**Wind-up tin toy robot that walks**

**Who and why**
- For a gift brand that sells through record and museum shops, to collectors and families.
- It orders eight colour prints of 2,000 a year at one fixed price, so all prints share one set of tools: 16,000 toys a year.
- It should look like a period tin toy: head, square body, arms with claws, two separate legs, no visible screws or welds.

**What it must do**
- Wind with a loose key on the usual 2.5 mm square of toy and clock keys.
- From one full winding, walk at least 10 seconds and 150 mm on a smooth table.
- Start after two years on a shelf, with no servicing.
- Let the user pose the arms, which then stay put.
- Stand on a 10 degree slope, facing any way.

**Limits**
- Fits, with its key, a gift box 95 wide, 65 deep and 160 mm high inside.
- At most 130 g with the key.
- A flat field of at least 25 x 42 mm on the chest for the artwork.

**Rough handling**
- A hand may wind on against the fully wound spring with 0.34 N m.
- A foot takes a 10 N sideways push.

**Safety and surroundings**
- Dry rooms, 5 to 40 °C.
- EN 71-1. Any hole in the key must be too small for the 5 mm finger rod.

**Cost**
- At most 8 euros ex works, without box or tools.

**Who makes it**
- A metal toy works with assembly benches, machining, a toolroom, moulding and presses. Regular suppliers cover electronics, castings, rubber, gears, fasteners, wire and springs, wood, printing, painting, heat treatment and plating.

# The design

Three loads come out of the brief. Walking means lifting at most 130 g, or 1.28 N, over and over with a hand-wound spring. Overwinding puts 340 N mm through the key and everything behind it. A foot pushed sideways with 10 N tries to break the leg off at the hip.

**Walking on legs that don't move**

The obvious walker swings each leg from the hip and has one-way rollers in its feet. That needs rollers and ratchets in both feet, and a hip that is loose exactly where the 10 N push wants it stiff. At 8 euros I would rather fix the legs. A steel strip hangs inside each leg and pushes two pins down through the sole, lifting that side and carrying it forward. The two strips work half a turn apart.

Each strip hangs on an eccentric of 1.5 mm throw and slides on a guide pin 27.6 mm below the camshaft. The floor is another 55.7 mm down, so the pins sweep 2 x 1.5 x 55.7 / 27.6 = 6 mm fore and aft. They reach at most 1 mm below the level on which the toy stands, and one strip's pins are up before the other's come out. A slot 1.1 mm wide in the foot's top guides the 0.8 mm strip, so the pins needn't touch the 2.8 mm slots in the sole.

The lifted side turns about the other foot's outer edge. That edge is 26 mm from the middle and the pins are 15.3 mm, so the pins carry 26 / 41.3 = 0.63 of the weight, or 0.8 N. The middle of the toy gains the same share of each stroke. I count on about 7 mm for a double step.

The feet are 53 mm long, and the pins of each strip 29 mm apart, for the sake of the slope, because the centre of mass lies high, at an estimated 68 mm. On 10 degrees it bears 68 x tan 10° = 12 mm downhill of the middle. If the toy stops with two pins out, it tips backward over the line from the rear pin to the other foot's rear tab. At the front of the stroke that pin is only 14.5 - 3 = 11.5 mm behind the middle, and the tab ends at 18.7, so the line passes 0.63 x 11.5 + 0.37 x 18.7 = 14.2 mm behind. Pins 17 mm apart in 41 mm feet would leave 8. Both arms turned back level cost 2 x 1 N mm / 1.1 N = 1.8 mm, which leaves 12.4.

**Enough spring for 150 mm**

At the camshaft 0.8 N x 1.5 mm is 1.2 N mm. A 56-tooth main wheel drives an 8-tooth pinion there, so the spring must give 8.4 N mm before friction. I allow 13.

The mainspring is 5.5 x 0.2 mm strip with about 520 mm working. Its rate is 2π x 205,000 x (5.5 x 0.2³ / 12) / 520, about 9 N mm a turn. Packed solid on its 6.2 mm core it makes about 17 turns, against 12 run down, so it takes five turns of the key and stops itself at 44 N mm. Bending stress is then 6 x 44 / (5.5 x 0.2²) = 1,200 MPa, and an estimated 1,400 at the worst place. From 44 down to 13 N mm is 3.4 turns: about 24 camshaft turns and 170 mm.

Something must hold the speed down. A fan is simple, but a 7 mm vane on a shaft at 11 turns a second moves at only 0.5 m/s and feels almost no air. It would need further gears. I use a star wheel that rocks a steel pallet, whose inertia sets the pace. A 32-tooth wheel on the camshaft drives the star's 8-tooth pinion. Oil dries in two years, so the pallet's faces slope 45 degrees to the path of the teeth, and the star can push them aside from rest.

A click between arbor and main wheel lets the key wind without turning the train. The arbor ends in the 2.5 mm square, just inside an 8 mm keyhole in the left flank. The key's 5.6 mm socket can sit 1.2 mm off centre in that hole, and its 4.4 mm conical mouth still catches the arbor's point.

Overwinding goes from key to arbor, through the solid spring, to the guide pin, which also anchors the spring's outer eye. The arbor's square sees 340 / (0.208 x 2.5³) = 105 MPa in shear, and the key's 3.6 mm zinc shank 16 x 340 / (π x 3.6³) = 37 MPa. The strip leaves the solid coil at 6.6 mm radius, so the eye pulls with 340 / 6.6 = 52 N. A rivet closes the eye, which would otherwise unroll. Its 1.45 mm shank sees at most 52 / 1.65 = 32 MPa in shear, and the 3 mm guide pin at most 52 x 12.6 / 4 / 2.65 = 62 MPa in bending. Cold-drawn C10C yields at about 300 MPa, or 170 in shear, and die-cast zinc shears off at about 200.

**A motor that holds the body together**

The body could be the structure, with the motor hung inside. But 0.25 mm sheet with a keyhole and a leg opening is a poor place to react winding torque and leg loads. So two 0.6 mm plates, 12.6 mm apart inside, form the backbone. They are tabbed under the hip bridge, and each rises as a mast to the top of the torso. One tab on each mast goes on into the head and, once folded, clinches torso and head together. Between bridge and neck, 60 mm apart, the 340 N mm becomes a pair of forces under 6 N.

Each leg runs up past the bridge and is tabbed to a motor plate by two ears. With 10 N at the floor, those tabs pull 10 x 50.3 / 8.7 = 58 N between them.

The torso is two drawn trays that meet in the plane of the shoulders, so the 1.5 mm shoulder rod lies in the seam. A wrapped tube would need a separate top and floor. The chest stays flat, which spares the artwork. Six tabs on the rear shell pass under loops on the front one.

A small coil spring presses each arm outward against a brass cap on the rod. It is squeezed from 7.3 to 5.7 mm and gives about 8 N. Its end alone holds 8 x 0.15 x 1.1 = 1.3 N mm, against about 1 N mm from a 5 g arm held out level.

**Sheet, wire and a few castings**

At 16,000 a year press tools pay, and turned parts mostly don't. The visible sheet is 0.25 mm DC01 steel, tinned and painted flat before pressing. Torso, head, cap, eyes, arms and feet are drawn, so they get rounded edges, and torso and feet also get draft. Legs and hip bridge are only blanked and bent. Both legs are the same piece turned round, and feet, soles and arm halves also serve both sides, which saves dies.

The gear wheels and the star are 0.8 mm brass blanks. Shafts are headed from C10C wire, two of them with hobbed pinions, and have knurled seats for what is pressed on them. Eccentrics and key are zinc die castings, since an offset sheave or a square socket comes out of the die finished. The spacers beside the links are moulded in acetal and the claws in ABS. Shoulder springs, click spring and mainspring are made to drawing; the mainspring's calls for both ends to be annealed before forming, an extra heat. There is no wiring.

The motor is assembled and oiled first, then tabbed to the hip bridge. Spacer, link, eccentric, leg, foot and sole follow, first on one side and then on the other. The rod goes through the masts, the shells close round it, the head drops on the neck tabs, and the cap closes the head once they are folded. Arms and rod caps come last. Folded tabs aren't meant to be reopened, so there is no service.

**Against the brief**

- Box: met. The toy is 140 high, 81 wide over the elbows and about 55 mm deep, against 160, 95 and 65. The 36 mm key lies flat in the 20 mm above the cap.
- Mass: about 111 g by estimate, plus a few grams of key; to be weighed.
- Walk: about 170 mm in some 12 seconds; to be tested. The last turn and a half of the spring is too weak to lift the toy.
- Start after two years: to be tested with dry pivots.
- Dry rooms, 5 to 40 °C: to be tested; the cut edges of the painted sheet are bare, and most shafts have only oil.
- Arms stay put: to be tested; the margin is thin, and a stiffer shoulder spring would widen it.
- Slope: about 15 degrees backward by estimate with both soles down, about 12 if the toy stops with two pins out, and barely over 10 if both arms are turned back as well; to be tested. That last margin is too small for an estimate, and raised arms also lift the centre of mass. It has to be worked out for that pose, and if it falls short, the pins and the tabs under the soles must move further apart. The toy stands on the tabs folded under its soles, which are shorter than the feet, and rocks a little before it tips.
- Artwork: met, with a flat of 30 x 48 mm for the 25 x 42 asked.
- Overwinding: the key's shank, the arbor's square, the eye's rivet and the guide pin hold by calculation. The key's socket and the hook in the arbor are to be tested.
- Foot push: about 14 N by estimate; to be tested. The thin leg tabs are the weak spot.
- Key: met, 2.5 mm square, with 4.5 mm holes in its wings, which keep out the 5 mm rod.
- The rest of EN 71-1: to be tested. The 5 mm rod does pass the keyhole and can touch the slowly turning arbor. This stays open: the hazard must be judged against the standard's rules for driving mechanisms, and the keyhole given a shutter if it fails them.
- Looks: met; tabs, crimps, rivets and press fits hold it together.
- Volume: met; one set of tools serves all eight prints.
- Cost: not costed; pieces and bench time must be priced against the 8 euros before tools are ordered. Fixed legs, shared left and right pieces, blanked wheels and folded tabs serve it.

design.py (build123d, millimetres) builds the pieces and their assembly, and ends with product, the parts list, where each made piece names the folder of its shop programs. Its other words: bodies: what moves as one, the first standing still; joins: how the copies of a body hold; joints: a tree, each at 0 in the pose drawn; holds_by: the pair that keeps a setting, or hand, or load; lifted: off the floor for this move; loops: pins that close a linkage; couples: gears, screws, belts and cables; followers: pushed along until they touch; springs: their two ends; order: each copy with the way it comes from, and how far; show: about six seconds of the product at work; along: threaded on before the wire is fixed; beside: lies by the product; pushed: stays until it is moved on; yearly: how many are made in a year; spec: the ratings, loads, sizes and flows of such a product; drives: what moves each axis; tools: tool points with their payload. Part 1 of 2:

FILE: design.py
"""Key-wound tinplate robot, a pin walker. It faces -y, and its left hand is on +x."""
import math
from functools import cache

from build123d import *


# ---------------------------------------------------------------- tinplate
TIN = 0.25
FOLD = 0.15  # inside radius of a tab folded by hand
SLOT = 0.5  # a slot for a tab, across
BEND = 0.5  # inside radius of a bend made in a die

# ---------------------------------------------------------------- torso
TORSO_Z, TORSO_TOP = 52, 110
TORSO_H = TORSO_TOP - TORSO_Z
TORSO_HALF = 23.2  # half the width, at the seam
SLOPE = 7.3  # the shoulder slopes, across and down
SHELL_WALL, SHELL_DEPTH = 13.5, 20  # from the seam to the bevels, and to the chest
CHEST_HALF, CHEST_H, CHEST_CORNER = 15.8, 51.2, 3.4
SHELL_DRAFT, SHELL_ROUND, HIP_CORNER, SHELL_RUN_ON = 2, 1.8, 0.8, 12
SEAM_TAB_W, SEAM_TAB_LAP, SEAM_TAB_Z = 4.4, 4, (60.8, 84.5)
LOOP_W, LOOP_FOOT, LOOP_L, LOOP_H = 5.6, 8.4, 1.4, 0.6  # raised loops that take the seam tabs
LOOP_WINDOW_W, LOOP_WINDOW_L = 5.1, 3
KEYHOLE_D, ARBOR_Y, ARBOR_Z = 8, -5.6, 71.8
SHOULDER_Z, ROD_D, ROD_HOLE = 98.3, 1.5, 1.6

# ---------------------------------------------------------------- head
HEAD_R, NECK_R, CHIN_R = 14.3, 8.6, 12.6
CHIN_H, JAW_H, RIM_H = 3.2, 3.9, 23  # above the top of the torso
HEAD_ROUND = 0.7
BRIM_R, BRIM_H, CROWN_R, CAP_H, CAP_ROUND = 16.6, 3, 14, 7, 1
CAP_TAB_AT, CAP_TAB_ARC, CAP_TAB_L = 80, 11, 1.1  # three tabs; degrees from the nose
DIMPLE_Y, DIMPLE_R = 6, 3  # two dimples in its floor stand on the slopes of the torso's top
NOSE_Z, NOSE_H, NOSE_W, NOSE_OUT, NOSE_BLEND = 11.8, 7, 4.6, 1.5, 0.8
EYE_Z, EYE_AT, EYE_R, EYE_H, EYE_ROUND = 18.2, 52, 3.8, 3, 1
EYE_TAB_ARC, EYE_TAB_L, EYE_SLOT_AT, EYE_SLOT_W, EYE_SLOT_H = 44, 1.6, 16, 1.6, 3.8
MOUTH_Z, MOUTH_H, MOUTH_ARC, MOUTH_TAB_W, MOUTH_TAB_L = 9, 3.7, 33, 2.3, 2.6
MOUTH_SLOT_AT, MOUTH_SLOT_W, MOUTH_SLOT_H = 38, 1.7, 2.6
SLOT_CAM_AT = 45  # the slots of each side are pierced from this direction
EAR_Z, EAR_SPAN, EAR_D, EAR_FLANGE_D, EAR_FLANGE_T = 17.5, 41, 2.7, 4.7, 0.6
EAR_BORE, EAR_BORE_L, EAR_MOUTH_D, EAR_FLARE = 1.5, 3, 2.5, 0.7
EAR_PEG_D, EAR_HOLE, EAR_TAIL_D, EAR_TAIL_T = 2, 2.1, 2.8, 0.5

# ---------------------------------------------------------------- arms; sizes from the rod: x to the rear, y up, z out
ARM_X, RIGHT_ARM_SWING = 33.4, 13  # each arm stays where it is put, pressed against its cap by a spring
PAD_Y, PAD_L, PAD_H, PAD_HALF, PAD_ROUND = 5.3, 11.4, 5.4, 5.6, 2.5
UPPER_ARM = ((PAD_Y, 10.6, 4.5), (-3, 10.6, 4.5), (-19, 12.8, 5.1))  # y, length, half the thickness
ARM_ROUND, ARM_BLEND, FLANGE_BLEND = 2.6, 0.8, 0.5
ELBOW_Y, ELBOW_R, ELBOW_L, ELBOW_ROUND = -20.3, 7.2, 14.2, 4
FOREARM_Y, FOREARM_AT, FOREARM_L, FOREARM_W, FOREARM_HALF = -23.6, 61, 17, 9.4, 4.7
WRIST_ROUND = 1.5
FLANGE, HEM, RIM_ROUND = 1.7, 0.9, 0.3  # the seam's flange, and the rim that is crimped over it
CLAW_T, CLAW_NECK, CLAW_ROUND = 2, 4.6, 0.4
ROD_CAP_D, ROD_CAP_T, ROD_CAP_MOUTH_D, ROD_CAP_ROUND = 4.8, 2, 2.1, 0.4
ROD_PEG_D, ROD_PEG_L, ROD_CAP_BORE = 1.2, 1.7, 1.15  # each cap is pressed on a knurled peg, up to its shoulder
SPRING_D, SPRING_WIRE, SPRING_COILS, SPRING_FREE = 2.7, 0.45, 7, 7.3  # its friction holds the raised arm, and a hand may squeeze it solid

# ---------------------------------------------------------------- legs and feet
LEG_IN, LEG_OUT, LEG_HALF = 10.4, 20.2, 13.5  # inner and outer face, half the depth
LEG_X = (LEG_IN + LEG_OUT) / 2
LEG_FACE_HALF = 7.8  # half the outer face, between the bevels
LEG_TOP, LEG_EAR_Z, LEG_TIE_Z, LEG_TIE_W, LEG_TIE_L = 66, 53.5, 59, 4, 2.4  # inside the torso each leg is tabbed to the motor
LEG_TAB_Z, LEG_TAB_W, LEG_TAB_L = (14.6, 42.4), 3.7, 3
LUG_L, LUG_GAP, LUG_TOP = 2.8, 0.3, 48.8
BRIDGE_Z, BRIDGE_HALF, BRIDGE_LIP_W, BRIDGE_LIP_H = 50.3, 20, 19.2, 1.9
FOOT_W, FOOT_L, FOOT_H, FOOT_Y = 21.5, 53, 7.8, -2.3
FOOT_CORNER, FOOT_ROUND, FOOT_DRAFT = 3.2, 2, 4
ANKLE_TAB_Y, ANKLE_TAB_W, ANKLE_TAB_L = 5, 3, 1.9
SOLE_TAB_Y, SOLE_TAB_W, SOLE_TAB_L = 19, 4, 2.6
FOOT_SLOT_W, SOLE_SLOT_W = 1.1, 2.8  # the foot's top guides the walking link, so that its pins never touch the sole

# ---------------------------------------------------------------- clockwork: places are (y, z), levels are x
FRAME_T, FRAME_IN, FRAME_BEND, FRAME_FOLD = 0.6, 6.3, 0.6, 0.3  # FRAME_IN: from the middle to each plate
FRAME_HALF, FRAME_LOW, FRAME_TOP, PLATE_OVER = 16, 53.5, 90, 2.4
FRAME_ARM_W, FRAME_ARM_Z, FRAME_TAB_W, FRAME_TAB_L, FRAME_SLOT = 6, (64.5, 82), 3.2, 3, 1.1
FRAME_FOOT_Y = 10.5
MAST_FOOT, MAST_HALF, MAST_HOLE = 8, 4.5, 1.9  # each plate rises to the neck; half widths, and the hole that steadies the shoulder rod
END_PLAY, PIVOT_PLAY, PIVOT_POINT, LEAD_IN, HOLE_MOUTH = 0.15, 0.05, 0.5, 0.3, 0.15
MODULE, PRESSURE_ANGLE, SHIFT, BACKLASH = 0.4, 20, 0.4, 0.04
MAIN_TEETH, SECOND_TEETH, PINION_TEETH = 56, 32, 8
WHEEL_T, WHEEL_ADDENDUM, PINION_D = 0.8, 0.2, 4.2
MAIN_X, SECOND_X, STAR_X = 0, 3.6, 5.1
SHAFT_D, SEAT_HOLE, PIVOT_HOLE, PIVOT_OUT = 2.5, 2.45, 2, 7.6  # wheels are pressed on a knurl
CAM_PINION_L, ESCAPE_PINION_L, COLLAR_D, COLLAR_L = 4, 2.3, 4.2, 1
ARBOR_CORE_D, ARBOR_SLOT_W, WHEEL_HOLE, ARBOR_HEX, ARBOR_HOLE, ARBOR_TAIL_HOLE = 6.2, 0.8, 4.5, 3.8, 3.5, 2.5
ARBOR_SLOT_MOUTH, ARBOR_SLOT_FLARE, ARBOR_SLOT_LIP, CORE_CHAMFER = 1.8, 1.2, 0.45, 0.5
KEY_SQUARE, KEY_FROM, ARBOR_END, ARBOR_POINT = 2.5, 16, 21.5, 0.9  # the 2.5 mm square of toy and clock keys
SLEEVE_D, SLEEVE_BORE, SLEEVE_SEAT_D = 5.2, 3.65, 3.7  # pressed on a knurl
MAINSPRING_W, MAINSPRING_T, MAINSPRING_X, MAINSPRING_PITCH, MAINSPRING_COILS = 5.5, 0.2, -3.25, 0.64, 12
HOOK_R, HOOK_FROM, HOOK_TO = 0.9, 1.4, 2.2  # hook, first turn and eye are annealed before forming
SPRING_RETURN, SPRING_RETURN_R, SPRING_LAP, SPRING_RIVET_HEAD_D = 35, 2, 3.8, 2.6  # the mainspring's eye is riveted shut, and bears overwinding
RATCHET_TEETH, RATCHET_R, RATCHET_ROOT, RATCHET_T = 12, 4.7, 3.8, 0.8
CLICK_PIVOT, CLICK_BOSS, CLICK_BACK, CLICK_HOLE = Vector(5.2, 5.4), 2.3, 6.55, 2.05
RIVET_HEAD_D, RIVET_HEAD_T, RIVET_HOLE, RIVET_TAIL_D, RIVET_SHOULDER_L, RIVET_STEP_D = 3.6, 0.3, 1.5, 2.2, 1.75, 2.5
CLICK_WIRE, CLICK_COIL_R, CLICK_WRAP, CLICK_PITCH, CLICK_LEGS, CLICK_PRELOAD = 0.3, 1.5, 440, 0.38, (3.4, 3.9), 20
WIRE_BEND, ANCHOR_HOLE = 0.5, 0.8
STAR_TEETH, STAR_R, STAR_ROOT = 10, 6.2, 2.6
PALLET_DISTANCE, PALLET_NOTCH, PALLET_FLOOR, PALLET_HALF, PALLET_NOSE, PALLET_BOB = 7.6, 6.5, 2.1, 5.4, 0.4, 7.5
THROW, SHEAVE_D, SHEAVE_T, CHEEK_D, CHEEK_T, HUB_D = 1.5, 7, 1, 9, 1, 4.6
CAM_D, CAM_HOLE, CAM_SQUARE, CAM_END, CAM_HEAD_D, CAM_HEAD_T = 2.4, 2.47, 1.7, 19, 2.8, 0.4
CAM_BODY_D, CAM_SHOULDER = 3.2, 6
GUIDE_Z, GUIDE_D, GUIDE_END = 55.7, 3, 17.5
LINK_X, LINK_T, LINK_W, LINK_L, LINK_EYE_D, LINK_BOSS_W, LINK_PLAY = LEG_X, 0.8, 4.6, 82.6, 11, 6.4, 0.15
PIN_Y, PIN_W, PIN_L, PIN_BAR = 14.5, 2, 2.4, 1.8  # far enough apart to stand on a 10 degree slope anywhere in the stroke
KEY_T, KEY_WING, KEY_LOBE, KEY_HOLE, KEY_L = 1.6, 24, 12, 4.5, 30  # the loose key; its holes are too small for a child's finger (EN 71-1)
KEY_SHANK_D, KEY_SOCKET_D, KEY_SOCKET_L, KEY_DEPTH, KEY_DRAFT, KEY_MOUTH_D = 3.6, 5.6, 7, 5, 1.5, 4.4

MAIN_CENTRES, SECOND_CENTRES = MODULE * (MAIN_TEETH + PINION_TEETH) / 2, MODULE * (SECOND_TEETH + PINION_TEETH) / 2
ARBOR = Vector(ARBOR_Y, ARBOR_Z)
CAM = Vector(0, ARBOR_Z + math.sqrt(MAIN_CENTRES**2 - ARBOR_Y**2))
ESCAPE = CAM + Vector(SECOND_CENTRES, 0)
PALLET = ESCAPE - Vector(0, PALLET_DISTANCE)
GUIDE = Vector(0, GUIDE_Z)
PLATE_X = FRAME_IN + FRAME_T / 2
TAB_SLOT = (FRAME_SLOT, FRAME_TAB_W + 0.3)  # in tinplate, for a tab of the motor


def sin(angle):
    return math.sin(math.radians(angle))


def cos(angle):
    return math.cos(math.radians(angle))


def tan(angle):
    return math.tan(math.radians(angle))


def radial(radius, angle):
    return Vector(radius * cos(angle), radius * sin(angle))


BELOW = (Align.CENTER, Align.CENTER, Align.MAX)
ABOVE = (Align.CENTER, Align.CENTER, Align.MIN)


def middle_line(points, thick, radius):
    """The middle line of a strip that is bent at each point, with that inside radius."""
    with BuildLine() as line:
        if len(points) > 2:
            FilletPolyline(*points, radius=radius + thick / 2)
        else:
            Line(*points)
    return Wire(line.edges())


def strip(points, thick=TIN, radius=FOLD, folded=True):
    """The section of that strip; not folded, it runs straight on from its first leg."""
    line = middle_line(points, thick, radius)
    if not folded:
        start = Vector(points[0])
        line = middle_line([start, start + (Vector(points[1]) - start).normalized() * line.length], thick, radius)
    with BuildSketch() as section:
        trace(line, line_width=thick)
    return section.sketch


def tip_radius(points, width, thick, radius):
    return min(0.45 * width, 0.8 * ((Vector(points[-1]) - Vector(points[-2])).length - radius - thick))


def tab(points, width, folded=True, thick=TIN, radius=FOLD):
    """A tab with a rounded tip, bent in the XY plane and as wide as given along Z."""
    with BuildPart() as part:
        extrude(strip(points, thick, radius, folded), amount=width / 2, both=True)
        start = Vector(points[0])
        end = points[-1] if folded else start + (Vector(points[1]) - start).normalized() * middle_line(points, thick, radius).length
        corners = part.edges().filter_by(lambda e: abs(e.length - thick) < 1e-4).sort_by_distance(end)[:2]
        fillet(corners, tip_radius(points, width, thick, radius))
    return part.part


# ================================================================ torso: x across, y up from its underside, z from the seam
def shell_corners(z, half, top, corner):
    """Corners of one section of the shell, less its edge radius."""
    low = SHELL_ROUND + z * tan(SHELL_DRAFT)
    side = ((half - HIP_CORNER, low), (half, low + HIP_CORNER), (half, top - corner), (half - corner, top))
    return [(way * x, y, z) for way in (1, -1) for x, y in side]


@cache
def shell_form(inset=0.0):
    """The faceted tray that both shells are drawn to, solid; it runs on past the seam."""
    crease = SHELL_ROUND * tan(22.5)
    corners = shell_corners(SHELL_DEPTH - SHELL_ROUND, CHEST_HALF - crease, CHEST_H - crease, CHEST_CORNER - crease / 2)
    for z in (-SHELL_RUN_ON, SHELL_WALL - crease):
        lean = SHELL_ROUND + z * tan(SHELL_DRAFT)
        corners += shell_corners(z, TORSO_HALF - lean, TORSO_H - lean, SLOPE - 2 * lean * cos(45) * tan(22.5))
    with BuildPart() as form:
        ConvexPolyhedron(corners)
        offset(amount=SHELL_ROUND - inset, kind=Kind.ARC)
    return form.part


def seam_places():
    """Where the six tabs cross the seam: x points out of the wall, y along the seam, z to the chest."""
    places = []
    for side in (1, -1):
        places += [Location((side * TORSO_HALF, z - TORSO_Z), 90 - side * 90) for z in SEAM_TAB_Z]
        places.append(Location((side * (TORSO_HALF - SLOPE / 2), TORSO_H - SLOPE / 2), 90 - side * 45))
    return places


def loop_form(inset):
    """The swelling of the front shell's rim that is left as a loop."""
    with BuildPart() as form:
        for x, width, length in ((-0.6, LOOP_FOOT + 2.8, LOOP_L + 2.8), (LOOP_H, LOOP_W, LOOP_L + 0.3)):
            with BuildSketch(Plane.YZ.offset(x - inset)):
                with Locations((0, length)):
                    Rectangle(width, 12, align=(Align.CENTER, Align.MAX))
        loft()
    return form.part


@cache
def front_form(inset=0.0):
    with BuildPart() as form:
        add(shell_form(inset))
        with Locations(*seam_places()):
            add(loop_form(inset))
    return form.part


def loop_window():
    """Behind each loop; a cam pierces it after the draw."""
    with BuildSketch() as window:
        with Locations((0, LOOP_L)):
            Rectangle(LOOP_WINDOW_W, LOOP_WINDOW_L, align=(Align.CENTER, Align.MIN))
        fillet(window.vertices().group_by(Axis.Y)[-1], 2)
    return window.sketch


def hip_opening():
    """Corners (x, z) of the opening in a shell's underside, which closes on the legs."""
    out, half = LEG_OUT + 0.15, LEG_HALF + 0.15
    side = [(out, -2), (out, LEG_FACE_HALF + 0.1), (LEG_X + 0.1, half)]
    return side + [(-x, z) for x, z in reversed(side)]


@cache
def shell_tray(form):
    """A shell as drawn, trimmed at the seam."""
    with BuildPart() as tray:
        add(form(0.0))
        add(form(TIN), mode=Mode.SUBTRACT)
        split(bisect_by=Plane.XY)
    return tray.part


def notched(tray):
    """With the notches for the shoulder rod and for the motor's two neck tabs."""
    with BuildPart() as shell:
        add(tray)
        with Locations((0, SHOULDER_Z - TORSO_Z)):
            Cylinder(ROD_HOLE / 2, 3 * TORSO_HALF, rotation=(0, 90, 0), mode=Mode.SUBTRACT)
        with Locations((PLATE_X, TORSO_H), (-PLATE_X, TORSO_H)):
            Box(TAB_SLOT[0], 2, TAB_SLOT[1], mode=Mode.SUBTRACT)
    return shell.part


def hip_punch():
    with BuildPart() as punch:
        with BuildSketch(Plane.XZ.offset(1)):
            Polygon(*hip_opening(), align=None)
        extrude(amount=2.6, dir=(0, 1, 0))
    return punch.part


def front_tray():
    return notched(shell_tray(front_form))


def make_front_shell():
    with BuildPart() as shell:
        add(front_tray())
        for place in seam_places():
            extrude(place * Plane.YZ.location * loop_window(), amount=1.2, both=True, mode=Mode.SUBTRACT)
        add(hip_punch(), mode=Mode.SUBTRACT)
        with Locations((TORSO_HALF, ARBOR_Z - TORSO_Z, -ARBOR_Y)):
            Cylinder(KEYHOLE_D / 2, 3, rotation=(0, 90, 0), mode=Mode.SUBTRACT)
    return shell.part


def rear_tray(folded):
    """Its six tabs pass under the front shell's loops and are folded back over them."""
    root, turn = 1, -LOOP_L - FOLD - TIN / 2
    over = LOOP_H + TIN / 2
    path = [(-TIN / 2 - root * tan(SHELL_DRAFT), root), (-TIN / 2 + 0.3 * tan(SHELL_DRAFT), -0.3), (over - 2 * TIN - 0.15, turn), (over, turn), (over, 0.2), (TIN, SEAM_TAB_LAP)]
    with BuildPart() as tray:
        add(notched(shell_tray(shell_form)))
        with Locations(*seam_places()):
            add(tab(path, SEAM_TAB_W, folded), rotation=(90, 0, 0))
    return tray.part


def make_rear_shell(folded=True):
    with BuildPart() as shell:
        add(rear_tray(folded))
        add(hip_punch(), mode=Mode.SUBTRACT)
    return shell.part


# ================================================================ head: z up from the neck
def head_profile():
    wall, lip = HEAD_R - TIN / 2, BRIM_R - 1.5 * TIN - 0.03
    return [(0, TIN / 2), (NECK_R, TIN / 2), (CHIN_R, CHIN_H), (wall, JAW_H), (wall, RIM_H + TIN / 2), (lip, RIM_H + TIN / 2), (lip, RIM_H + BRIM_H - CAP_ROUND)]


def nose_form(inset):
    with BuildPart() as nose:
        for z, width, out in ((NOSE_Z + inset, NOSE_W, NOSE_OUT), (NOSE_Z + NOSE_H, NOSE_W - 0.6, -0.1)):
            with BuildSketch(Plane.XY.offset(z)) as section:
                tip, root, half = -HEAD_R - out + inset, 1.2 - HEAD_R, width / 2 - inset
                Polygon((1 - half, tip), (half - 1, tip), (half + 0.4, root), (-half - 0.4, root), align=None)
                fillet(section.vertices().group_by(Axis.Y)[0], 0.8 - inset)
        loft()
    return nose.part


def facing(angle, z):
    """A place on the head's wall, so many degrees from the nose: z points out, y up."""
    return Rot(Z=angle) * Location(Plane((0, -HEAD_R, z), x_dir=(1, 0, 0), z_dir=(0, -1, 0)))


def head_slots(side):
    """For the tabs of one eye and of one end of the mouth: degrees from the nose, height, and the slot's size."""
    eye = [(side * (EYE_AT + way * EYE_SLOT_AT), EYE_Z, EYE_SLOT_W, EYE_SLOT_H) for way in (1, -1)]
    return [*eye, (side * MOUTH_SLOT_AT, MOUTH_Z, MOUTH_SLOT_W, MOUTH_SLOT_H)]


def dimples(inset):
    with BuildPart() as balls:
        with Locations(*[(0, side * DIMPLE_Y, DIMPLE_R - DIMPLE_Y * tan(SHELL_DRAFT)) for side in (1, -1)]):
            Sphere(DIMPLE_R - inset, rotation=(90, 0, 0))
        split(bisect_by=Plane.XY.offset(TIN / 2 + inset), keep=Keep.BOTTOM)
    return balls.part


def head_cup():
    with BuildPart() as cup:
        revolve(Plane.XZ * strip(head_profile(), radius=HEAD_ROUND), axis=Axis.Z)
        add(dimples(0))
        add(dimples(TIN), mode=Mode.SUBTRACT)
    return cup.part


def make_head(embossed=True):
    """A drawn cup; the nose is pushed out afterwards. The motor's neck tabs come up through its floor."""
    with BuildPart() as head:
        add(head_cup())
        if embossed:
            add(nose_form(0) - Cylinder(HEAD_R - TIN / 2, RIM_H, align=ABOVE, mode=Mode.PRIVATE))
            fillet(head.edges(Select.NEW), NOSE_BLEND)
            add(nose_form(TIN), mode=Mode.SUBTRACT)
        for side in (1, -1):
            for at, z, width, height in head_slots(side):
                with Locations(facing(side * SLOT_CAM_AT, z) * Pos(HEAD_R * sin(at - side * SLOT_CAM_AT), 0)):
                    Box(width, height, 6, mode=Mode.SUBTRACT)
            with Locations(facing(side * 90, EAR_Z)):
                Cylinder(EAR_HOLE / 2, 2, mode=Mode.SUBTRACT)
        with GridLocations(2 * PLATE_X, 0, 2, 1):
            Box(*TAB_SLOT, 2, mode=Mode.SUBTRACT)
    return head.part


def cap_profile():
    skirt, top = BRIM_R - TIN / 2, CAP_H - TIN / 2
    return [(0, top), (CROWN_R - 0.3, top), (CROWN_R - TIN / 2, BRIM_H - TIN / 2), (skirt, BRIM_H - TIN / 2), (skirt, TIN)]


def make_cap(folded=True):
    skirt = BRIM_R - TIN / 2
    hook = [(skirt, TIN), (skirt, -TIN / 2), (skirt - CAP_TAB_L, -TIN / 2)]
    with BuildPart() as cap:
        revolve(Plane.XZ * strip(cap_profile(), radius=CAP_ROUND - TIN), axis=Axis.Z)
        for k in range(3):
            start = Plane.XZ.rotated((0, 0, CAP_TAB_AT - 90 + 120 * k - CAP_TAB_ARC / 2))
            revolve(start * strip(hook, folded=folded), axis=Axis.Z, revolution_arc=CAP_TAB_ARC)
    return cap.part


def eye_profile():
    return [(0, EYE_H - TIN / 2), (EYE_R - TIN / 2, EYE_H - TIN / 2), (EYE_R - TIN / 2, 0)]


def inside_head(x):
    """How far the inside of the head's wall lies under a place on it, x to the side."""
    return math.sqrt((HEAD_R - TIN) ** 2 - x * x) - HEAD_R


def make_eye(folded=True):
    wall = EYE_R - TIN / 2
    hook = [(wall, 1), *[(x, inside_head(x) - TIN / 2) for x in (wall, wall - EYE_TAB_L)]]
    with BuildPart() as eye:
        revolve(Plane.XZ * strip(eye_profile(), radius=EYE_ROUND - TIN), axis=Axis.Z)
        for angle in (0, 180):
            start = Plane.XZ.rotated((0, 0, angle - EYE_TAB_ARC / 2))
            revolve(start * strip(hook, folded=folded), axis=Axis.Z, revolution_arc=EYE_TAB_ARC)
    return eye.part


MOUTH_RUN = 0.9  # straight, between the curve and a tab


def mouth_tab(folded):
    start = radial(HEAD_R + TIN / 2, MOUTH_ARC - 90)
    knee = start + radial(MOUTH_RUN, MOUTH_ARC)
    inner = HEAD_R - 1.5 * TIN - 0.05
    heel = Vector(knee.X, -math.sqrt(inner**2 - knee.X**2))
    tip = heel.rotate(Axis.Z, -math.degrees(MOUTH_TAB_L / inner))
    if folded:
        return [start, knee, heel, tip]
    return [start, knee, knee + Vector(0, middle_line([knee, heel, tip], TIN, FOLD).length)]


def make_mouth(folded=True):
    """A curved strip about the head's axis, with a tab at each end."""
    with BuildPart() as mouth:
        with BuildSketch(Plane.XZ.rotated((0, 0, -90 - MOUTH_ARC))):
            with Locations((HEAD_R + TIN / 2, 0)):
                Rectangle(TIN, MOUTH_H)
        revolve(axis=Axis.Z, revolution_arc=2 * MOUTH_ARC)
        end = tab(mouth_tab(folded), MOUTH_TAB_W)
        add([end, mirror(end, Plane.YZ, mode=Mode.PRIVATE)])
    return mouth.part


EAR_L = EAR_SPAN / 2 - HEAD_R
EAR_GRIP = -inside_head(EAR_TAIL_D / 2)


def make_ear(riveted=True):
    """A flared, hollow-ended brass stud; its peg is riveted over inside the head."""
    peg = EAR_GRIP + (0 if riveted else EAR_TAIL_T * (EAR_TAIL_D / EAR_PEG_D) ** 2)
    with BuildPart() as ear:
        Cylinder(EAR_D / 2, EAR_L, align=ABOVE)
        with Locations((0, 0, EAR_L)):
            Cylinder(EAR_FLANGE_D / 2, EAR_FLANGE_T, align=BELOW)
        fillet(ear.edges().filter_by(GeomType.CIRCLE).group_by(SortBy.RADIUS)[0].sort_by(Axis.Z)[-1], EAR_FLARE)
        fillet(ear.edges().filter_by(GeomType.CIRCLE).group_by(SortBy.RADIUS)[-1], 0.25)
        with Locations((0, 0, EAR_L)):
            CounterSinkHole(EAR_BORE / 2, EAR_MOUTH_D / 2, EAR_BORE_L, 90)
        Cylinder(EAR_PEG_D / 2, peg, align=BELOW)
        if riveted:
            with Locations((0, 0, -peg)):
                Cylinder(EAR_TAIL_D / 2, EAR_TAIL_T, align=BELOW)
    return ear.part


# ================================================================ arms
WRIST = Location((0, FOREARM_Y), -90 - FOREARM_AT) * Pos(FOREARM_L, 0)  # x out of the wrist, y to its underside


@cache
def arm_form(inset=0.0):
    """Shoulder pad, upper arm, elbow and forearm of both halves, solid."""
    with BuildPart() as forearm:
        Box(FOREARM_L + 2 - inset, FOREARM_W - 2 * inset, 2 * (FOREARM_HALF - inset), align=(Align.MAX, Align.CENTER, Align.CENTER))
        fillet(forearm.edges().filter_by(Axis.X), ARM_ROUND - inset)
        fillet(forearm.faces().sort_by(Axis.X)[-1].edges(), WRIST_ROUND - inset)
    with BuildPart() as elbow:
        Cylinder(ELBOW_R - inset, ELBOW_L - 2 * inset, rotation=(0, 90, 0))
        fillet(elbow.edges().filter_by(GeomType.CIRCLE), ELBOW_ROUND - inset)
    with BuildPart() as pad:
        Box(PAD_L - 2 * inset, PAD_H - 2 * inset, 2 * (PAD_HALF - inset))
        fillet(pad.edges(), PAD_ROUND - inset)
    with BuildPart() as form:
        for y, length, half in UPPER_ARM:
            with BuildSketch(Plane.XZ.offset(-y)):
                RectangleRounded(length - 2 * inset, 2 * (half - inset), ARM_ROUND - inset)
        loft(ruled=True)
        add([Pos(0, PAD_Y) * pad.part, Pos(0, ELBOW_Y) * elbow.part, WRIST * Pos(-inset, 0) * forearm.part])
        fillet(form.edges(Select.NEW), ARM_BLEND + inset)
    return form.part


def arm_outline(beyond):
    """The edge of the seam's flange, so far beyond the arm; it ends square at the wrist."""
    top, shoulder, elbow = PAD_Y + PAD_H / 2 + beyond, PAD_L / 2 + beyond, ELBOW_L / 2 + beyond
    side = FOREARM_W / 2 + beyond
    upper, lower = [(WRIST * Pos(-0.3, y)).position for y in (-side, side)]
    crook = (-elbow, upper.Y + (-elbow - upper.X) / tan(FOREARM_AT))
    point = (elbow, lower.Y + (elbow - lower.X) / tan(FOREARM_AT))
    with BuildSketch() as outline:
        Polygon(upper, lower, point, (shoulder, top), (-shoulder, top), crook, align=None)
        fillet(outline.vertices().group_by(Axis.Y)[-1], PAD_ROUND + beyond - 0.4)
        fillet(outline.vertices().sort_by_distance(point)[0], ELBOW_ROUND + beyond)
        fillet(outline.vertices().sort_by_distance(crook)[0], 3.5 - beyond)
    return outline.sketch


@cache
def arm_side(inset=0.0):
    """One side of the arm, solid; up to the wrist it blends into the flange."""
    cuff = Plane(WRIST * Pos(-WRIST_ROUND - 0.3, 0) * Plane.YZ.location)
    with BuildPart() as wrist:
        add(arm_form(inset))
        split(bisect_by=Plane.XY)
        split(bisect_by=cuff)
    with BuildPart() as side:
        add(arm_form(inset))
        with Locations((0, 0, TIN - inset)):
            Box(100, 100, ELBOW_L, align=BELOW)
        fillet(side.edges(Select.NEW), FLANGE_BLEND + inset)
        extrude(Pos(Z=-inset / 2) * arm_outline(FLANGE - 0.2), amount=ELBOW_L, dir=(0, 0, 1), mode=Mode.INTERSECT)
        split(bisect_by=cuff, keep=Keep.BOTTOM)
        add(wrist.part)
    return side.part


def arm_half(flange):
    """The hollow half of the arm on that flange, with a notch for the claw."""
    with BuildPart() as half:
        add(arm_side(0.0))
        add(flange)
        add(arm_side(TIN), mode=Mode.SUBTRACT)
        with Locations(WRIST):
            Box(3, CLAW_NECK + 0.1, CLAW_T + 0.05, mode=Mode.SUBTRACT)
    return half.part


def plain_flange():
    with BuildPart() as flange:
        extrude(arm_outline(FLANGE), amount=TIN, dir=(0, 0, 1))
    return flange.part


def make_plain_arm_half():
    with BuildPart() as half:
        add(mirror(arm_half(plain_flange()), Plane.XY, mode=Mode.PRIVATE))
        Hole(ROD_HOLE / 2)
    return half.part


RIM = FLANGE + 0.05


def rim_block(depth, faces=(-1,)):
    """The outside of the rim, solid, down to that depth; rounded where it is bent."""
    with BuildPart() as block:
        extrude(Pos(Z=TIN) * arm_outline(RIM + TIN), amount=TIN + depth, dir=(0, 0, -1))
        levels = block.edges().group_by(Axis.Z)
        fillet([edge for k in faces for edge in levels[k].sort_by(lambda e: (e @ 0.5 - WRIST.position).length)[1:]], RIM_ROUND)
    return block.part


def rimmed_half(folded):
    """Its rim stands round the plain half's flange and is crimped over it."""
    with BuildPart() as rim:
        add(rim_block(2 * TIN, (0, -1)) if folded else rim_block(2 * TIN + HEM))
        extrude(arm_outline(RIM), amount=TIN, dir=(0, 0, -1), mode=Mode.SUBTRACT)
        extrude(arm_outline(RIM - HEM if folded else RIM), amount=2, dir=(0, 0, -1), mode=Mode.SUBTRACT)
    return arm_half(rim.part)


def make_rimmed_arm_half(folded=True):
    with BuildPart() as half:
        add(rimmed_half(folded))
        Hole(ROD_HOLE / 2)
    return half.part


def claw_outline():
    """An open spanner jaw, with a neck and a root that the wrist closes on; x out of the wrist."""
    neck, root, wall = CLAW_NECK / 2, 3, -TIN - 0.1
    with BuildSketch() as outline:
        with BuildLine():
            Polyline((1.3, neck + 0.5), (0.1, neck + 0.5), (0.1, neck), (wall, neck), (wall, root), (-4, root), (-4, -root), (wall, -root), (wall, -neck), (0.1, -neck), (0.1, -neck - 0.5), (1.3, -neck - 0.5))
            Spline((1.3, -neck - 0.5), (2.9, -4.7), (5.3, -6.6), (9, -8.1), (12.2, -9.2))
            ThreePointArc((12.2, -9.2), (13.8, -8.3), (13.4, -6.7))
            Spline((13.4, -6.7), (10.9, -5.1), (8.1, -3.9), (6.4, -1.6), (7.6, 1.1), (10.4, 1.1), (12.1, -0.9), (12.8, -2.2))
            ThreePointArc((12.8, -2.2), (13.8, -2.4), (14.3, -1.5))
            Spline((14.3, -1.5), (13.2, 1.9), (9.5, 4.4), (5.2, 4.4), (1.3, neck + 0.5))
        make_face()
    return outline.sketch


def make_claw():
    with BuildPart() as claw:
        extrude(claw_outline(), amount=CLAW_T / 2, both=True)
        fillet(claw.edges().filter_by(Plane.XY).filter_by(lambda e: e.bounding_box().min.X > 0.05 and e.length > 1), CLAW_ROUND)
        with Locations((12.4, -7.8)):
            Cylinder(1, CLAW_T + 0.8)
    return claw.part


def make_rod_cap():
    with BuildPart() as cap:
        Cylinder(ROD_CAP_D / 2, ROD_CAP_T, align=ABOVE)
        fillet(cap.edges().filter_by(GeomType.CIRCLE), ROD_CAP_ROUND)
        with Locations((0, 0, ROD_CAP_T)):
            CounterSinkHole(ROD_CAP_BORE / 2, ROD_CAP_MOUTH_D / 2, counter_sink_angle=90)
    return cap.part


ARM_HALF = UPPER_ARM[1][2]
ROD_HALF = ARM_X + ARM_HALF  # to a shoulder
SPRING_L = ARM_X - ARM_HALF - TORSO_HALF


def make_shoulder_rod():
    """Both caps are pressed on in one stroke of some 150 N; the motor's masts and the torso steady it every 17 mm."""
    with BuildPart() as rod:
        Cylinder(ROD_PEG_D / 2, 2 * (ROD_HALF + ROD_PEG_L))
        chamfer(rod.edges().filter_by(GeomType.CIRCLE), LEAD_IN)
        Cylinder(ROD_D / 2, 2 * ROD_HALF)
    return rod.part


def make_shoulder_spring():
    with BuildPart() as spring:
        Cylinder(SPRING_D / 2, SPRING_L, align=ABOVE)
        Hole(SPRING_D / 2 - SPRING_WIRE)
    return spring.part


# ================================================================ legs and feet
def leg_section():
    """Middle line of the channel, x from the leg's centre; its edges stand on the inner plate."""
    edge, face, half = LEG_IN - LEG_X + TIN + 0.3, LEG_OUT - LEG_X - TIN / 2, LEG_HALF - TIN / 2
    side = [(edge, -half), (0, -half), (face, -LEG_FACE_HALF)]
    return side + [(x, -y) for x, y in reversed(side)]


def leg_tab():
    x, y = LEG_IN - LEG_X - TIN / 2, LEG_HALF - TIN / 2
    return [(x + 1.5, y), (x, y), (x, y - LEG_TAB_L)]


def ankle_tab():
    """Down through the foot's top, and outward under it; x from the leg's centre, y up from the floor."""
    x, y = LEG_OUT - LEG_X - TIN / 2, FOOT_H - 1.5 * TIN
    return [(x, FOOT_H + 1), (x, y), (x + ANKLE_TAB_L, y)]


LEG_EAR_X = FRAME_IN + FRAME_T - LEG_X  # the ears stand on the motor's plate


def leg_tie():
    """From an ear through the motor's plate, and inward behind it."""
    x, y = LEG_EAR_X - FRAME_T - TIN / 2, LEG_HALF - TIN / 2
    return [(LEG_EAR_X + 1, y), (x, y), (x, y - LEG_TIE_L)]


def make_leg(folded=True):
    """A channel. Inside the torso both its edges run on as ears, which are tabbed to the motor and brace the hip."""
    edge = leg_section()[0][0]
    with BuildPart() as leg:
        extrude(Pos(Z=FOOT_H) * strip(leg_section(), radius=2 * BEND), amount=LEG_TOP - FOOT_H, dir=(0, 0, 1))
        with Locations(*[(LEG_EAR_X, side * (LEG_HALF - TIN / 2), LEG_EAR_Z) for side in (1, -1)]):
            Box(edge - LEG_EAR_X, TIN, LEG_TOP - LEG_EAR_Z, align=(Align.MIN, Align.CENTER, Align.MIN))
        with Locations((0, 0, LEG_TIE_Z)):
            add(tab(leg_tie(), LEG_TIE_W, folded))
            add(tab(leg_tie(), LEG_TIE_W, folded), rotation=(180, 0, 0))
        with Locations(*[(0, 0, z) for z in LEG_TAB_Z]):
            add(tab(leg_tab(), LEG_TAB_W, folded))
            add(tab(leg_tab(), LEG_TAB_W, folded), rotation=(180, 0, 0))
        with GridLocations(0, 2 * ANKLE_TAB_Y, 1, 2):
            add(tab(ankle_tab(), ANKLE_TAB_W, folded), rotation=(90, 0, 0))
    return leg.part


def lug_spans():
    """From and to, in height, of the three lugs on each edge of an inner plate; the leg's tabs lie between."""
    ends = [FOOT_H, *[z + side * (LEG_TAB_W / 2 + LUG_GAP) for z in LEG_TAB_Z for side in (-1, 1)], LUG_TOP]
    return list(zip(ends[::2], ends[1::2]))


PLATE_HALF = LEG_HALF - TIN - FOLD - 0.2  # the inner plates, between the lugs


def lug():
    x, y = LEG_IN + TIN / 2, LEG_HALF + TIN / 2
    return [(x, PLATE_HALF - 1), (x, y), (LEG_IN + LUG_L, y)]


def bridge_lip():
    y, z = BRIDGE_HALF - TIN / 2, BRIDGE_Z + TIN / 2
    return [(PLATE_HALF - 1, z), (y, z), (y, BRIDGE_Z + BRIDGE_LIP_H)]


def make_hip_bridge(folded=True):
    """Both inner leg plates and the bridge between them, on which the motor stands."""
    x, z = LEG_IN + TIN / 2, BRIDGE_Z + TIN / 2
    with BuildPart() as bridge:
        extrude(Plane.XZ * strip([(-x, FOOT_H), (-x, z), (x, z), (x, FOOT_H)], radius=TIN), amount=PLATE_HALF, both=True)
        with PolarLocations(0, 2):
            add(Plane.YZ * tab(bridge_lip(), BRIDGE_LIP_W, radius=TIN))
            for low, high in lug_spans():
                with Locations((0, 0, (low + high) / 2)):
                    add(tab(lug(), high - low, radius=TIN))
                    add(tab(lug(), high - low, radius=TIN), rotation=(180, 0, 0))
            with Locations((-LEG_X, ANKLE_TAB_Y), (-LEG_X, -ANKLE_TAB_Y)):
                add(tab(ankle_tab(), ANKLE_TAB_W, folded), rotation=(90, 0, 0))
        with Locations(Pos(Z=BRIDGE_Z)):
            with GridLocations(2 * PLATE_X, 2 * FRAME_FOOT_Y, 2, 2):
                Box(*TAB_SLOT, 2, mode=Mode.SUBTRACT)
    return bridge.part


@cache
def foot_form(inset=0.0):
    """Solid, and running on below the rim."""
    below = 6
    grow = below * tan(FOOT_DRAFT) - inset
    with BuildPart() as form:
        with BuildSketch(Plane.XY.offset(2 * TIN - below)):
            RectangleRounded(FOOT_W + 2 * grow, FOOT_L + 2 * grow, FOOT_CORNER + grow)
        extrude(amount=FOOT_H - 2 * TIN + below - inset, taper=FOOT_DRAFT)
        fillet(form.faces().sort_by(Axis.Z)[-1].edges(), FOOT_ROUND - inset)
    return form.part


ANKLE_SLOT = (SLOT, ANKLE_TAB_W + 0.4)
STRIDE = 2 * THROW * GUIDE_Z / (CAM.Y - GUIDE_Z)
FOOT_SLOT = (FOOT_SLOT_W, 2 * PIN_Y + PIN_W + STRIDE + 0.6)  # the link's pins pass it anywhere in their stride


def ankle_slots():
    return [(side * (LEG_OUT - LEG_X - TIN / 2), y - FOOT_Y) for side in (1, -1) for y in (ANKLE_TAB_Y, -ANKLE_TAB_Y)]


def foot_shell(folded):
    """As drawn, with the four tabs that hold the sole."""
    x = FOOT_W / 2 - TIN / 2
    hook = [(x - tan(FOOT_DRAFT), 2 * TIN + 1), (x + 1.5 * TIN * tan(FOOT_DRAFT), TIN / 2), (x - SOLE_TAB_L, TIN / 2)]
    with BuildPart() as shell:
        add(foot_form(0.0))
        add(foot_form(TIN), mode=Mode.SUBTRACT)
        split(bisect_by=Plane.XY.offset(2 * TIN))
        with PolarLocations(0, 2):
            with GridLocations(0, 2 * SOLE_TAB_Y, 1, 2):
                add(tab(hook, SOLE_TAB_W, folded), rotation=(90, 0, 0))
    return shell.part


def make_foot(folded=True):
    with BuildPart() as foot:
        add(foot_shell(folded))
        with Locations(Pos(Z=FOOT_H)):
            with Locations(*ankle_slots()):
                Box(*ANKLE_SLOT, 2, mode=Mode.SUBTRACT)
            with Locations((0, -FOOT_Y)):
                Box(*FOOT_SLOT, 2, mode=Mode.SUBTRACT)
    return foot.part


def make_sole():
    """Its slots are long enough for it to fit either way round."""
    with BuildPart() as sole:
        with BuildSketch():
            RectangleRounded(FOOT_W + 0.2, FOOT_L + 0.2, FOOT_CORNER)
            with GridLocations(FOOT_W, 2 * SOLE_TAB_Y, 2, 2):
                RectangleRounded(2 * (TIN + FOLD), SOLE_TAB_W + 0.4, 0.15, mode=Mode.SUBTRACT)
            with GridLocations(0, 2 * PIN_Y, 1, 2):
                RectangleRounded(SOLE_SLOT_W, STRIDE + PIN_W - 2 * FOOT_Y + 1.4, 0.5, mode=Mode.SUBTRACT)
        extrude(amount=TIN / 2, both=True)
    return sole.part


# ================================================================ clockwork: x is the robot's y, y its z, z its x
def frame_arms():
    """Where the four arms of the frame stand: x points out of the plate's edge."""
    return [Location((side * FRAME_HALF, z), 90 - side * 90) for side in (1, -1) for z in FRAME_ARM_Z]


ARM_OUT = FRAME_BEND + FRAME_T / 2
ARM_SLOT = (FRAME_SLOT - 0.2, FRAME_TAB_W + 0.1)
TIE_SLOT = (2 * (TIN + FOLD), LEG_TIE_W + 0.4)


def bearing_holes(arbor_hole):
    """Place, size and lead-in of each; the small pivots have theirs as points."""
    return [(ARBOR, arbor_hole, HOLE_MOUTH), (CAM, CAM_HOLE, HOLE_MOUTH), *[(at, PIVOT_HOLE, 0) for at in (ESCAPE, PALLET, GUIDE)]]


def plate_outline(over):
    """It stands on the hip bridge, clear of the torso's floor; the torso's top lies on the shoulders of its mast."""
    half, neck, roof = FRAME_HALF + over, LEG_HALF - 0.2, TORSO_TOP - TIN
    side = [(neck, BRIDGE_Z + TIN), (neck, FRAME_LOW), (half, FRAME_LOW), (half, FRAME_TOP), (MAST_FOOT, FRAME_TOP),
            *[(x, roof - x * tan(SHELL_DRAFT)) for x in (MAST_HALF, FRAME_TAB_W / 2)]]
    with BuildSketch() as outline:
        Polygon(*side, *[(-x, y) for x, y in reversed(side)], align=None)
        fillet(outline.vertices().filter_by_position(Axis.Y, FRAME_TOP, FRAME_TOP), 3)
        with Locations((LEG_HALF, LEG_TIE_Z), (-LEG_HALF, LEG_TIE_Z)):
            Rectangle(*TIE_SLOT, mode=Mode.SUBTRACT)
        with Locations((0, SHOULDER_Z)):
            Circle(MAST_HOLE / 2, mode=Mode.SUBTRACT)
    return outline.sketch

def neck_tab(side):
    over = TORSO_TOP + TIN + FRAME_T / 2
    return [(side * PLATE_X, TORSO_TOP - 1), (side * PLATE_X, over), (side * (PLATE_X - FRAME_TAB_L), over)]


def motor_foot(side):
    under = BRIDGE_Z - FRAME_T / 2
    return [(side * PLATE_X, BRIDGE_Z + 1), (side * PLATE_X, under), (side * (PLATE_X - FRAME_TAB_L), under)]


def motor_side(side, over, arbor_hole, folded):
    """A side plate. Two tabs are folded under the hip bridge; a third, folded inside the open head, clinches head and torso on the mast."""
    with BuildPart() as plate:
        extrude(Pos(Z=side * PLATE_X) * plate_outline(over), amount=FRAME_T / 2, both=True)
        with GridLocations(2 * FRAME_FOOT_Y, 0, 2, 1):
            add(tab(motor_foot(side), FRAME_TAB_W, folded, FRAME_T, FRAME_FOLD), rotation=(0, -90, 0))
        add(tab(neck_tab(side), FRAME_TAB_W, folded, FRAME_T, FRAME_FOLD), rotation=(0, -90, 0))
        for at, size, mouth in bearing_holes(arbor_hole):
            with Locations(Pos(at.X, at.Y, side * FRAME_IN) * Rot(X=90 + side * 90)):
                if mouth:
                    CounterSinkHole(size / 2, size / 2 + mouth, 2 * FRAME_T, 90)
                else:
                    Hole(size / 2, 2 * FRAME_T)
    return plate.part


def frame_tab():
    return [(ARM_OUT, FRAME_IN - 1), (ARM_OUT, PLATE_X + FRAME_T), (ARM_OUT - FRAME_TAB_L, PLATE_X + FRAME_T)]


def frame_arm():
    return [(-1, -PLATE_X), (ARM_OUT, -PLATE_X), (ARM_OUT, FRAME_IN)]


def make_motor_frame(folded=True):
    """The right plate; its four arms space the left plate and are folded over it."""
    with BuildPart() as frame:
        add(motor_side(-1, 0, ARBOR_TAIL_HOLE, folded))
        for place in frame_arms():
            extrude(place * Rot(X=90) * strip(frame_arm(), FRAME_T, FRAME_BEND), amount=FRAME_ARM_W / 2, both=True)
            add(place * Rot(X=90) * tab(frame_tab(), FRAME_TAB_W, folded, FRAME_T, FRAME_FOLD))
    return frame.part


def make_motor_plate(folded=True):
    with BuildPart() as plate:
        add(motor_side(1, PLATE_OVER, ARBOR_HOLE, folded))
        with Locations(*[place * Pos(ARM_OUT - 0.1, 0, PLATE_X) for place in frame_arms()]):
            Box(*ARM_SLOT, 2, mode=Mode.SUBTRACT)
    return plate.part


def gear_outline(teeth, shift, tip):
    """Involute teeth, with a tooth on +x."""
    pitch = MODULE * teeth / 2
    base, root = pitch * cos(PRESSURE_ANGLE), pitch + MODULE * (shift - 1.25)
    thick = MODULE * (math.pi / 2 + 2 * shift * tan(PRESSURE_ANGLE)) - BACKLASH

    def involute(radius):
        angle = math.acos(min(base / radius, 1))
        return math.tan(angle) - angle

    def half(radius):
        return math.degrees(thick / 2 / pitch + involute(pitch) - involute(radius))

    start = max(base, root)
    radii = (start, (start + tip) / 2, tip)
    with BuildSketch() as outline:
        with BuildLine():
            for k in range(teeth):
                at = 360 * k / teeth
                for side in (1, -1):
                    ThreePointArc(*[radial(r, at + side * half(r)) for r in radii])
                    if root < start:
                        Line(radial(root, at + side * half(start)), radial(start, at + side * half(start)))
                Line(radial(tip, at - half(tip)), radial(tip, at + half(tip)))
                Line(radial(root, at + half(start)), radial(root, at + 360 / teeth - half(start)))
        make_face()
    return outline.sketch


def wheel_outline(teeth):
    return gear_outline(teeth, -SHIFT, MODULE * teeth / 2 + WHEEL_ADDENDUM)


CLICK_ANCHOR = CLICK_PIVOT + radial(CLICK_COIL_R, CLICK_WRAP) + radial(CLICK_LEGS[1] + WIRE_BEND, CLICK_WRAP + 90)


def make_main_wheel():
    """It runs loose on the arbor, and carries the click."""
    with BuildPart() as wheel:
        extrude(wheel_outline(MAIN_TEETH), amount=WHEEL_T, dir=(0, 0, 1))
        Hole(WHEEL_HOLE / 2)
        with Locations(CLICK_PIVOT):
            Hole(RIVET_HOLE / 2)
        with Locations(CLICK_ANCHOR - radial(ANCHOR_HOLE / 2 - CLICK_WIRE / 2, CLICK_WRAP + 180)):
            Hole(ANCHOR_HOLE / 2)
    return wheel.part


def make_second_wheel():
    with BuildPart() as wheel:
        extrude(wheel_outline(SECOND_TEETH), amount=WHEEL_T, dir=(0, 0, 1))
        Hole(SEAT_HOLE / 2)
    return wheel.part


SHOULDER = FRAME_IN - END_PLAY
PIVOT_D = PIVOT_HOLE - PIVOT_PLAY
SHEAVE_X = LINK_X - SHEAVE_T / 2


def spindle(body, end):
    """A shaft with a pointed pivot at each end."""
    with BuildPart() as shaft:
        Cylinder(PIVOT_D / 2, 2 * end)
        chamfer(shaft.edges().filter_by(GeomType.CIRCLE), PIVOT_POINT)
        Cylinder(body / 2, 2 * SHOULDER)
    return shaft.part


def make_camshaft(peened=True):
    """Its pinion is cut on it, and the gaps run on through the body, which passes the main wheel and stops on the right plate.
    The squares at its ends set the eccentrics half a turn apart, and are peened over them."""
    with BuildPart() as shaft:
        Cylinder(CAM_D / 2 - 0.05, 2 * (CAM_END + (0 if peened else CAM_HEAD_T * math.pi * (CAM_HEAD_D / 2 / CAM_SQUARE) ** 2)))
        if not peened:
            chamfer(shaft.edges().filter_by(GeomType.CIRCLE), LEAD_IN)
        Box(CAM_SQUARE, CAM_SQUARE, 3 * CAM_END, mode=Mode.INTERSECT)
        Cylinder(CAM_D / 2, 2 * SHEAVE_X)
        with Locations((0, 0, SECOND_X)):
            Cylinder(SHAFT_D / 2, WHEEL_T, align=ABOVE)
        teeth = gear_outline(PINION_TEETH, SHIFT, PINION_D / 2)
        extrude(Pos(Z=SECOND_X) * teeth, amount=CAM_PINION_L, dir=(0, 0, -1))
        with BuildSketch(Plane.XY.offset(-CAM_SHOULDER)):
            add(teeth)
            Circle(CAM_BODY_D / 2, mode=Mode.INTERSECT)
        extrude(amount=CAM_SHOULDER + SECOND_X - CAM_PINION_L)
        if peened:
            with Locations(*[(0, 0, side * (CAM_END + CAM_HEAD_T / 2)) for side in (1, -1)]):
                Cylinder(CAM_HEAD_D / 2, CAM_HEAD_T)
    return shaft.part


def make_escape_shaft():
    with BuildPart() as shaft:
        add(spindle(SHAFT_D, PIVOT_OUT))
        extrude(Pos(Z=STAR_X) * gear_outline(PINION_TEETH, SHIFT, PINION_D / 2), amount=ESCAPE_PINION_L, dir=(0, 0, -1))
    return shaft.part


def make_pallet_shaft():
    with BuildPart() as shaft:
        add(spindle(SHAFT_D, PIVOT_OUT))
        with Locations((0, 0, STAR_X)):
            Cylinder(COLLAR_D / 2, COLLAR_L, align=BELOW)
    return shaft.part


def make_guide_pin():
    """A pillar between the plates: it anchors the mainspring, and its ends guide the links."""
    with BuildPart() as pin:
        add(spindle(GUIDE_D, GUIDE_END))
        chamfer(pin.edges().filter_by(GeomType.CIRCLE).group_by(SortBy.RADIUS)[-1], LEAD_IN)
    return pin.part


def make_star_wheel():
    with BuildPart() as wheel:
        with BuildSketch() as outline:
            Polygon(*[radial((STAR_R, STAR_ROOT)[k % 2], 180 * k / STAR_TEETH) for k in range(2 * STAR_TEETH)], align=None)
            fillet(outline.vertices(), 0.3)
        extrude(amount=WHEEL_T)
        Hole(SEAT_HOLE / 2)
    return wheel.part


def make_pallet():
    """Two square noses, two and a half teeth apart, are thrown out by the star wheel in turn; the bob's inertia sets the pace.
    Their faces slope 45 degrees to the teeth's path, so that it starts from rest even when its oil has dried."""
    nose = Vector(PALLET_NOTCH / 2, PALLET_DISTANCE - PALLET_NOTCH / 2)
    side = [(nose.X, PALLET_FLOOR), nose, (PALLET_HALF, nose.Y), (PALLET_BOB, 0)]
    with BuildPart() as pallet:
        with BuildSketch() as outline:
            with BuildLine():
                Polyline(*[(-x, y) for x, y, *_ in reversed(side)], *side)
                ThreePointArc((PALLET_BOB, 0), (0, -PALLET_BOB), (-PALLET_BOB, 0))
            make_face()
            fillet(outline.vertices().filter_by_position(Axis.Y, PALLET_FLOOR, PALLET_DISTANCE), PALLET_NOSE)
        extrude(amount=WHEEL_T, dir=(0, 0, 1))
        Hole(SEAT_HOLE / 2)
    return pallet.part


RATCHET_X = MAIN_X + WHEEL_T + 0.05
SLEEVE_X, SLEEVE_SEAT_END = RATCHET_X + RATCHET_T, SHOULDER - 0.5
ARBOR_SLOT_FLOOR, ARBOR_SLOT_END = HOOK_FROM - 0.1, MAINSPRING_X + MAINSPRING_W / 2 - 0.2
ARBOR_LIP_ROOT = (ARBOR_CORE_D - ARBOR_SLOT_W) / 2 - ARBOR_SLOT_LIP  # where the chamfers of the groove's lips would meet


def make_arbor():
    """Pivot, grooved core for the mainspring, seat of the main wheel, hexagon for the ratchet, seat of the sleeve, journal and pointed key square.
    The groove is flared where the hook slides in, and its lips are chamfered; the spring's first turn lies on the core."""
    steps = ((ARBOR_TAIL_HOLE - PIVOT_PLAY, -PIVOT_OUT, -SHOULDER), (ARBOR_CORE_D, -SHOULDER, MAIN_X - 0.05), (WHEEL_HOLE - PIVOT_PLAY, MAIN_X - 0.05, RATCHET_X),
             (SLEEVE_SEAT_D, RATCHET_X, SLEEVE_SEAT_END), (ARBOR_HOLE - PIVOT_PLAY, SLEEVE_SEAT_END, ARBOR_END))
    with BuildPart() as arbor:
        for size, start, end in steps:
            with Locations((0, 0, start)):
                Cylinder(size / 2, end - start, align=ABOVE)
        chamfer(arbor.edges().sort_by(Axis.Z)[0], PIVOT_POINT)
        chamfer(arbor.edges().sort_by(Axis.Z)[-1], ARBOR_POINT)
        chamfer(arbor.edges().filter_by(GeomType.CIRCLE).group_by(SortBy.RADIUS)[-1].sort_by(Axis.Z)[0], CORE_CHAMFER)
        with BuildSketch(Plane.XY.offset(RATCHET_X)):
            RegularPolygon(ARBOR_HEX / 2, 6, major_radius=False)
        extrude(amount=RATCHET_T)
        with BuildSketch(Plane.XY.offset(KEY_FROM)):
            Circle(ARBOR_HOLE)
            Rectangle(KEY_SQUARE, KEY_SQUARE, mode=Mode.SUBTRACT)
        extrude(amount=ARBOR_END - KEY_FROM, mode=Mode.SUBTRACT)
        with BuildSketch(Plane.YZ.offset(ARBOR_SLOT_FLOOR)):
            SlotCenterPoint((0, -SHOULDER), (0, ARBOR_SLOT_END), ARBOR_SLOT_W)
            side = [(ARBOR_SLOT_MOUTH / 2, -SHOULDER), (ARBOR_SLOT_W / 2, ARBOR_SLOT_FLARE - SHOULDER)]
            Polygon(*side, *[(-y, z) for y, z in reversed(side)], align=None)
        extrude(amount=ARBOR_CORE_D, mode=Mode.SUBTRACT)
        with BuildSketch(Plane.XY.offset(-SHOULDER)):
            Polygon((ARBOR_LIP_ROOT, 0), (ARBOR_LIP_ROOT + 2, -2), (ARBOR_LIP_ROOT + 2, 2), align=None)
        extrude(amount=SHOULDER + MAIN_X, mode=Mode.SUBTRACT)
    return arbor.part


def make_arbor_sleeve():
    """It clamps the ratchet, and is the arbor's shoulder at the left plate."""
    with BuildPart() as sleeve:
        Cylinder(SLEEVE_D / 2, SHOULDER - SLEEVE_X, align=ABOVE)
        Hole(SLEEVE_BORE / 2)
    return sleeve.part


def make_ratchet_wheel():
    """A tooth's steep face lies on +x, where it pushes the click."""
    with BuildPart() as wheel:
        with BuildSketch():
            step = 360 / RATCHET_TEETH
            Polygon(*[radial(r, step * k + at) for k in range(RATCHET_TEETH) for r, at in ((RATCHET_R, -3), (RATCHET_R, 0), (RATCHET_ROOT, 0))], align=None)
            RegularPolygon((ARBOR_HEX + PIVOT_PLAY) / 2, 6, major_radius=False, mode=Mode.SUBTRACT)
        extrude(amount=RATCHET_T)
    return wheel.part


def make_click():
    """About its rivet; the ratchet's push draws it into the tooth."""
    nose = [(RATCHET_ROOT + 0.02, 0.02), (5.3, 0.02), (CLICK_BACK, 1), (CLICK_BACK, CLICK_PIVOT.Y), (4, CLICK_PIVOT.Y), (4.7, 2.4)]
    with BuildPart() as click:
        with BuildSketch():
            Polygon(*[Vector(at) - CLICK_PIVOT for at in nose], align=None)
            Circle(CLICK_BOSS)
        extrude(amount=RATCHET_T)
        Hole(CLICK_HOLE / 2)
    return click.part


RIVET_STEP_Z = RATCHET_T + 0.12


def make_click_rivet(riveted=True):
    """From the main wheel's face: journal of the click, a step that keeps it and bears the spring, and a head; behind, the riveted tail."""
    shank = RIVET_HOLE - PIVOT_PLAY
    tail = WHEEL_T + (0 if riveted else 0.92 * RIVET_HEAD_T * (RIVET_TAIL_D / shank) ** 2)
    with BuildPart() as rivet:
        Cylinder(PIVOT_D / 2, RIVET_STEP_Z, align=ABOVE)
        with Locations((0, 0, RIVET_STEP_Z)):
            Cylinder(RIVET_STEP_D / 2, RIVET_SHOULDER_L - RIVET_STEP_Z, align=ABOVE)
        with Locations((0, 0, RIVET_SHOULDER_L)):
            Cylinder(RIVET_HEAD_D / 2, RIVET_HEAD_T, align=ABOVE)
        Cylinder(shank / 2, tail, align=BELOW)
        if riveted:
            with Locations((0, 0, -tail)):
                Cylinder(RIVET_TAIL_D / 2, RIVET_HEAD_T, align=BELOW)
            fillet(rivet.edges().sort_by(Axis.Z)[0], 0.25)  # rounded, so that it can't catch the mainspring's edge
    return rivet.part


CLICK_WIRE_Z = RATCHET_T + CLICK_WIRE / 2 + 0.05
CLICK_RISE = CLICK_PITCH * CLICK_WRAP / 360
CLICK_PEGS = (0.4, CLICK_WIRE_Z + CLICK_RISE - WIRE_BEND + WHEEL_T - 0.05)  # beside the click, and into the main wheel


def make_click_spring():
    """A torsion spring round the rivet, from the click's underside."""
    up = Vector(0, 0, 1)
    start, end = Vector(CLICK_COIL_R, 0, CLICK_WIRE_Z), radial(CLICK_COIL_R, CLICK_WRAP) + up * (CLICK_WIRE_Z + CLICK_RISE)
    near, far = start - Vector(0, CLICK_LEGS[0] + WIRE_BEND), end + radial(CLICK_LEGS[1] + WIRE_BEND, CLICK_WRAP + 90)
    with BuildPart() as spring:
        for root, corner, peg in ((start, near, CLICK_PEGS[0]), (end, far, CLICK_PEGS[1])):
            with BuildLine() as leg:
                FilletPolyline(root, corner, corner - up * (peg + WIRE_BEND), radius=WIRE_BEND)
            with BuildSketch(Plane(root, z_dir=corner - root)):
                Circle(CLICK_WIRE / 2)
            sweep(path=leg.wire())
        with BuildLine() as coil:
            Helix(CLICK_PITCH, CLICK_RISE, CLICK_COIL_R, center=up * CLICK_WIRE_Z)
        with BuildSketch(Plane(start, z_dir=(0, 1, 0))):
            Circle(CLICK_WIRE / 2)
        sweep(path=coil.wire(), is_frenet=True)
    return spring.part


LAP_T = 2 * MAINSPRING_T + 0.03  # over both layers of the lap
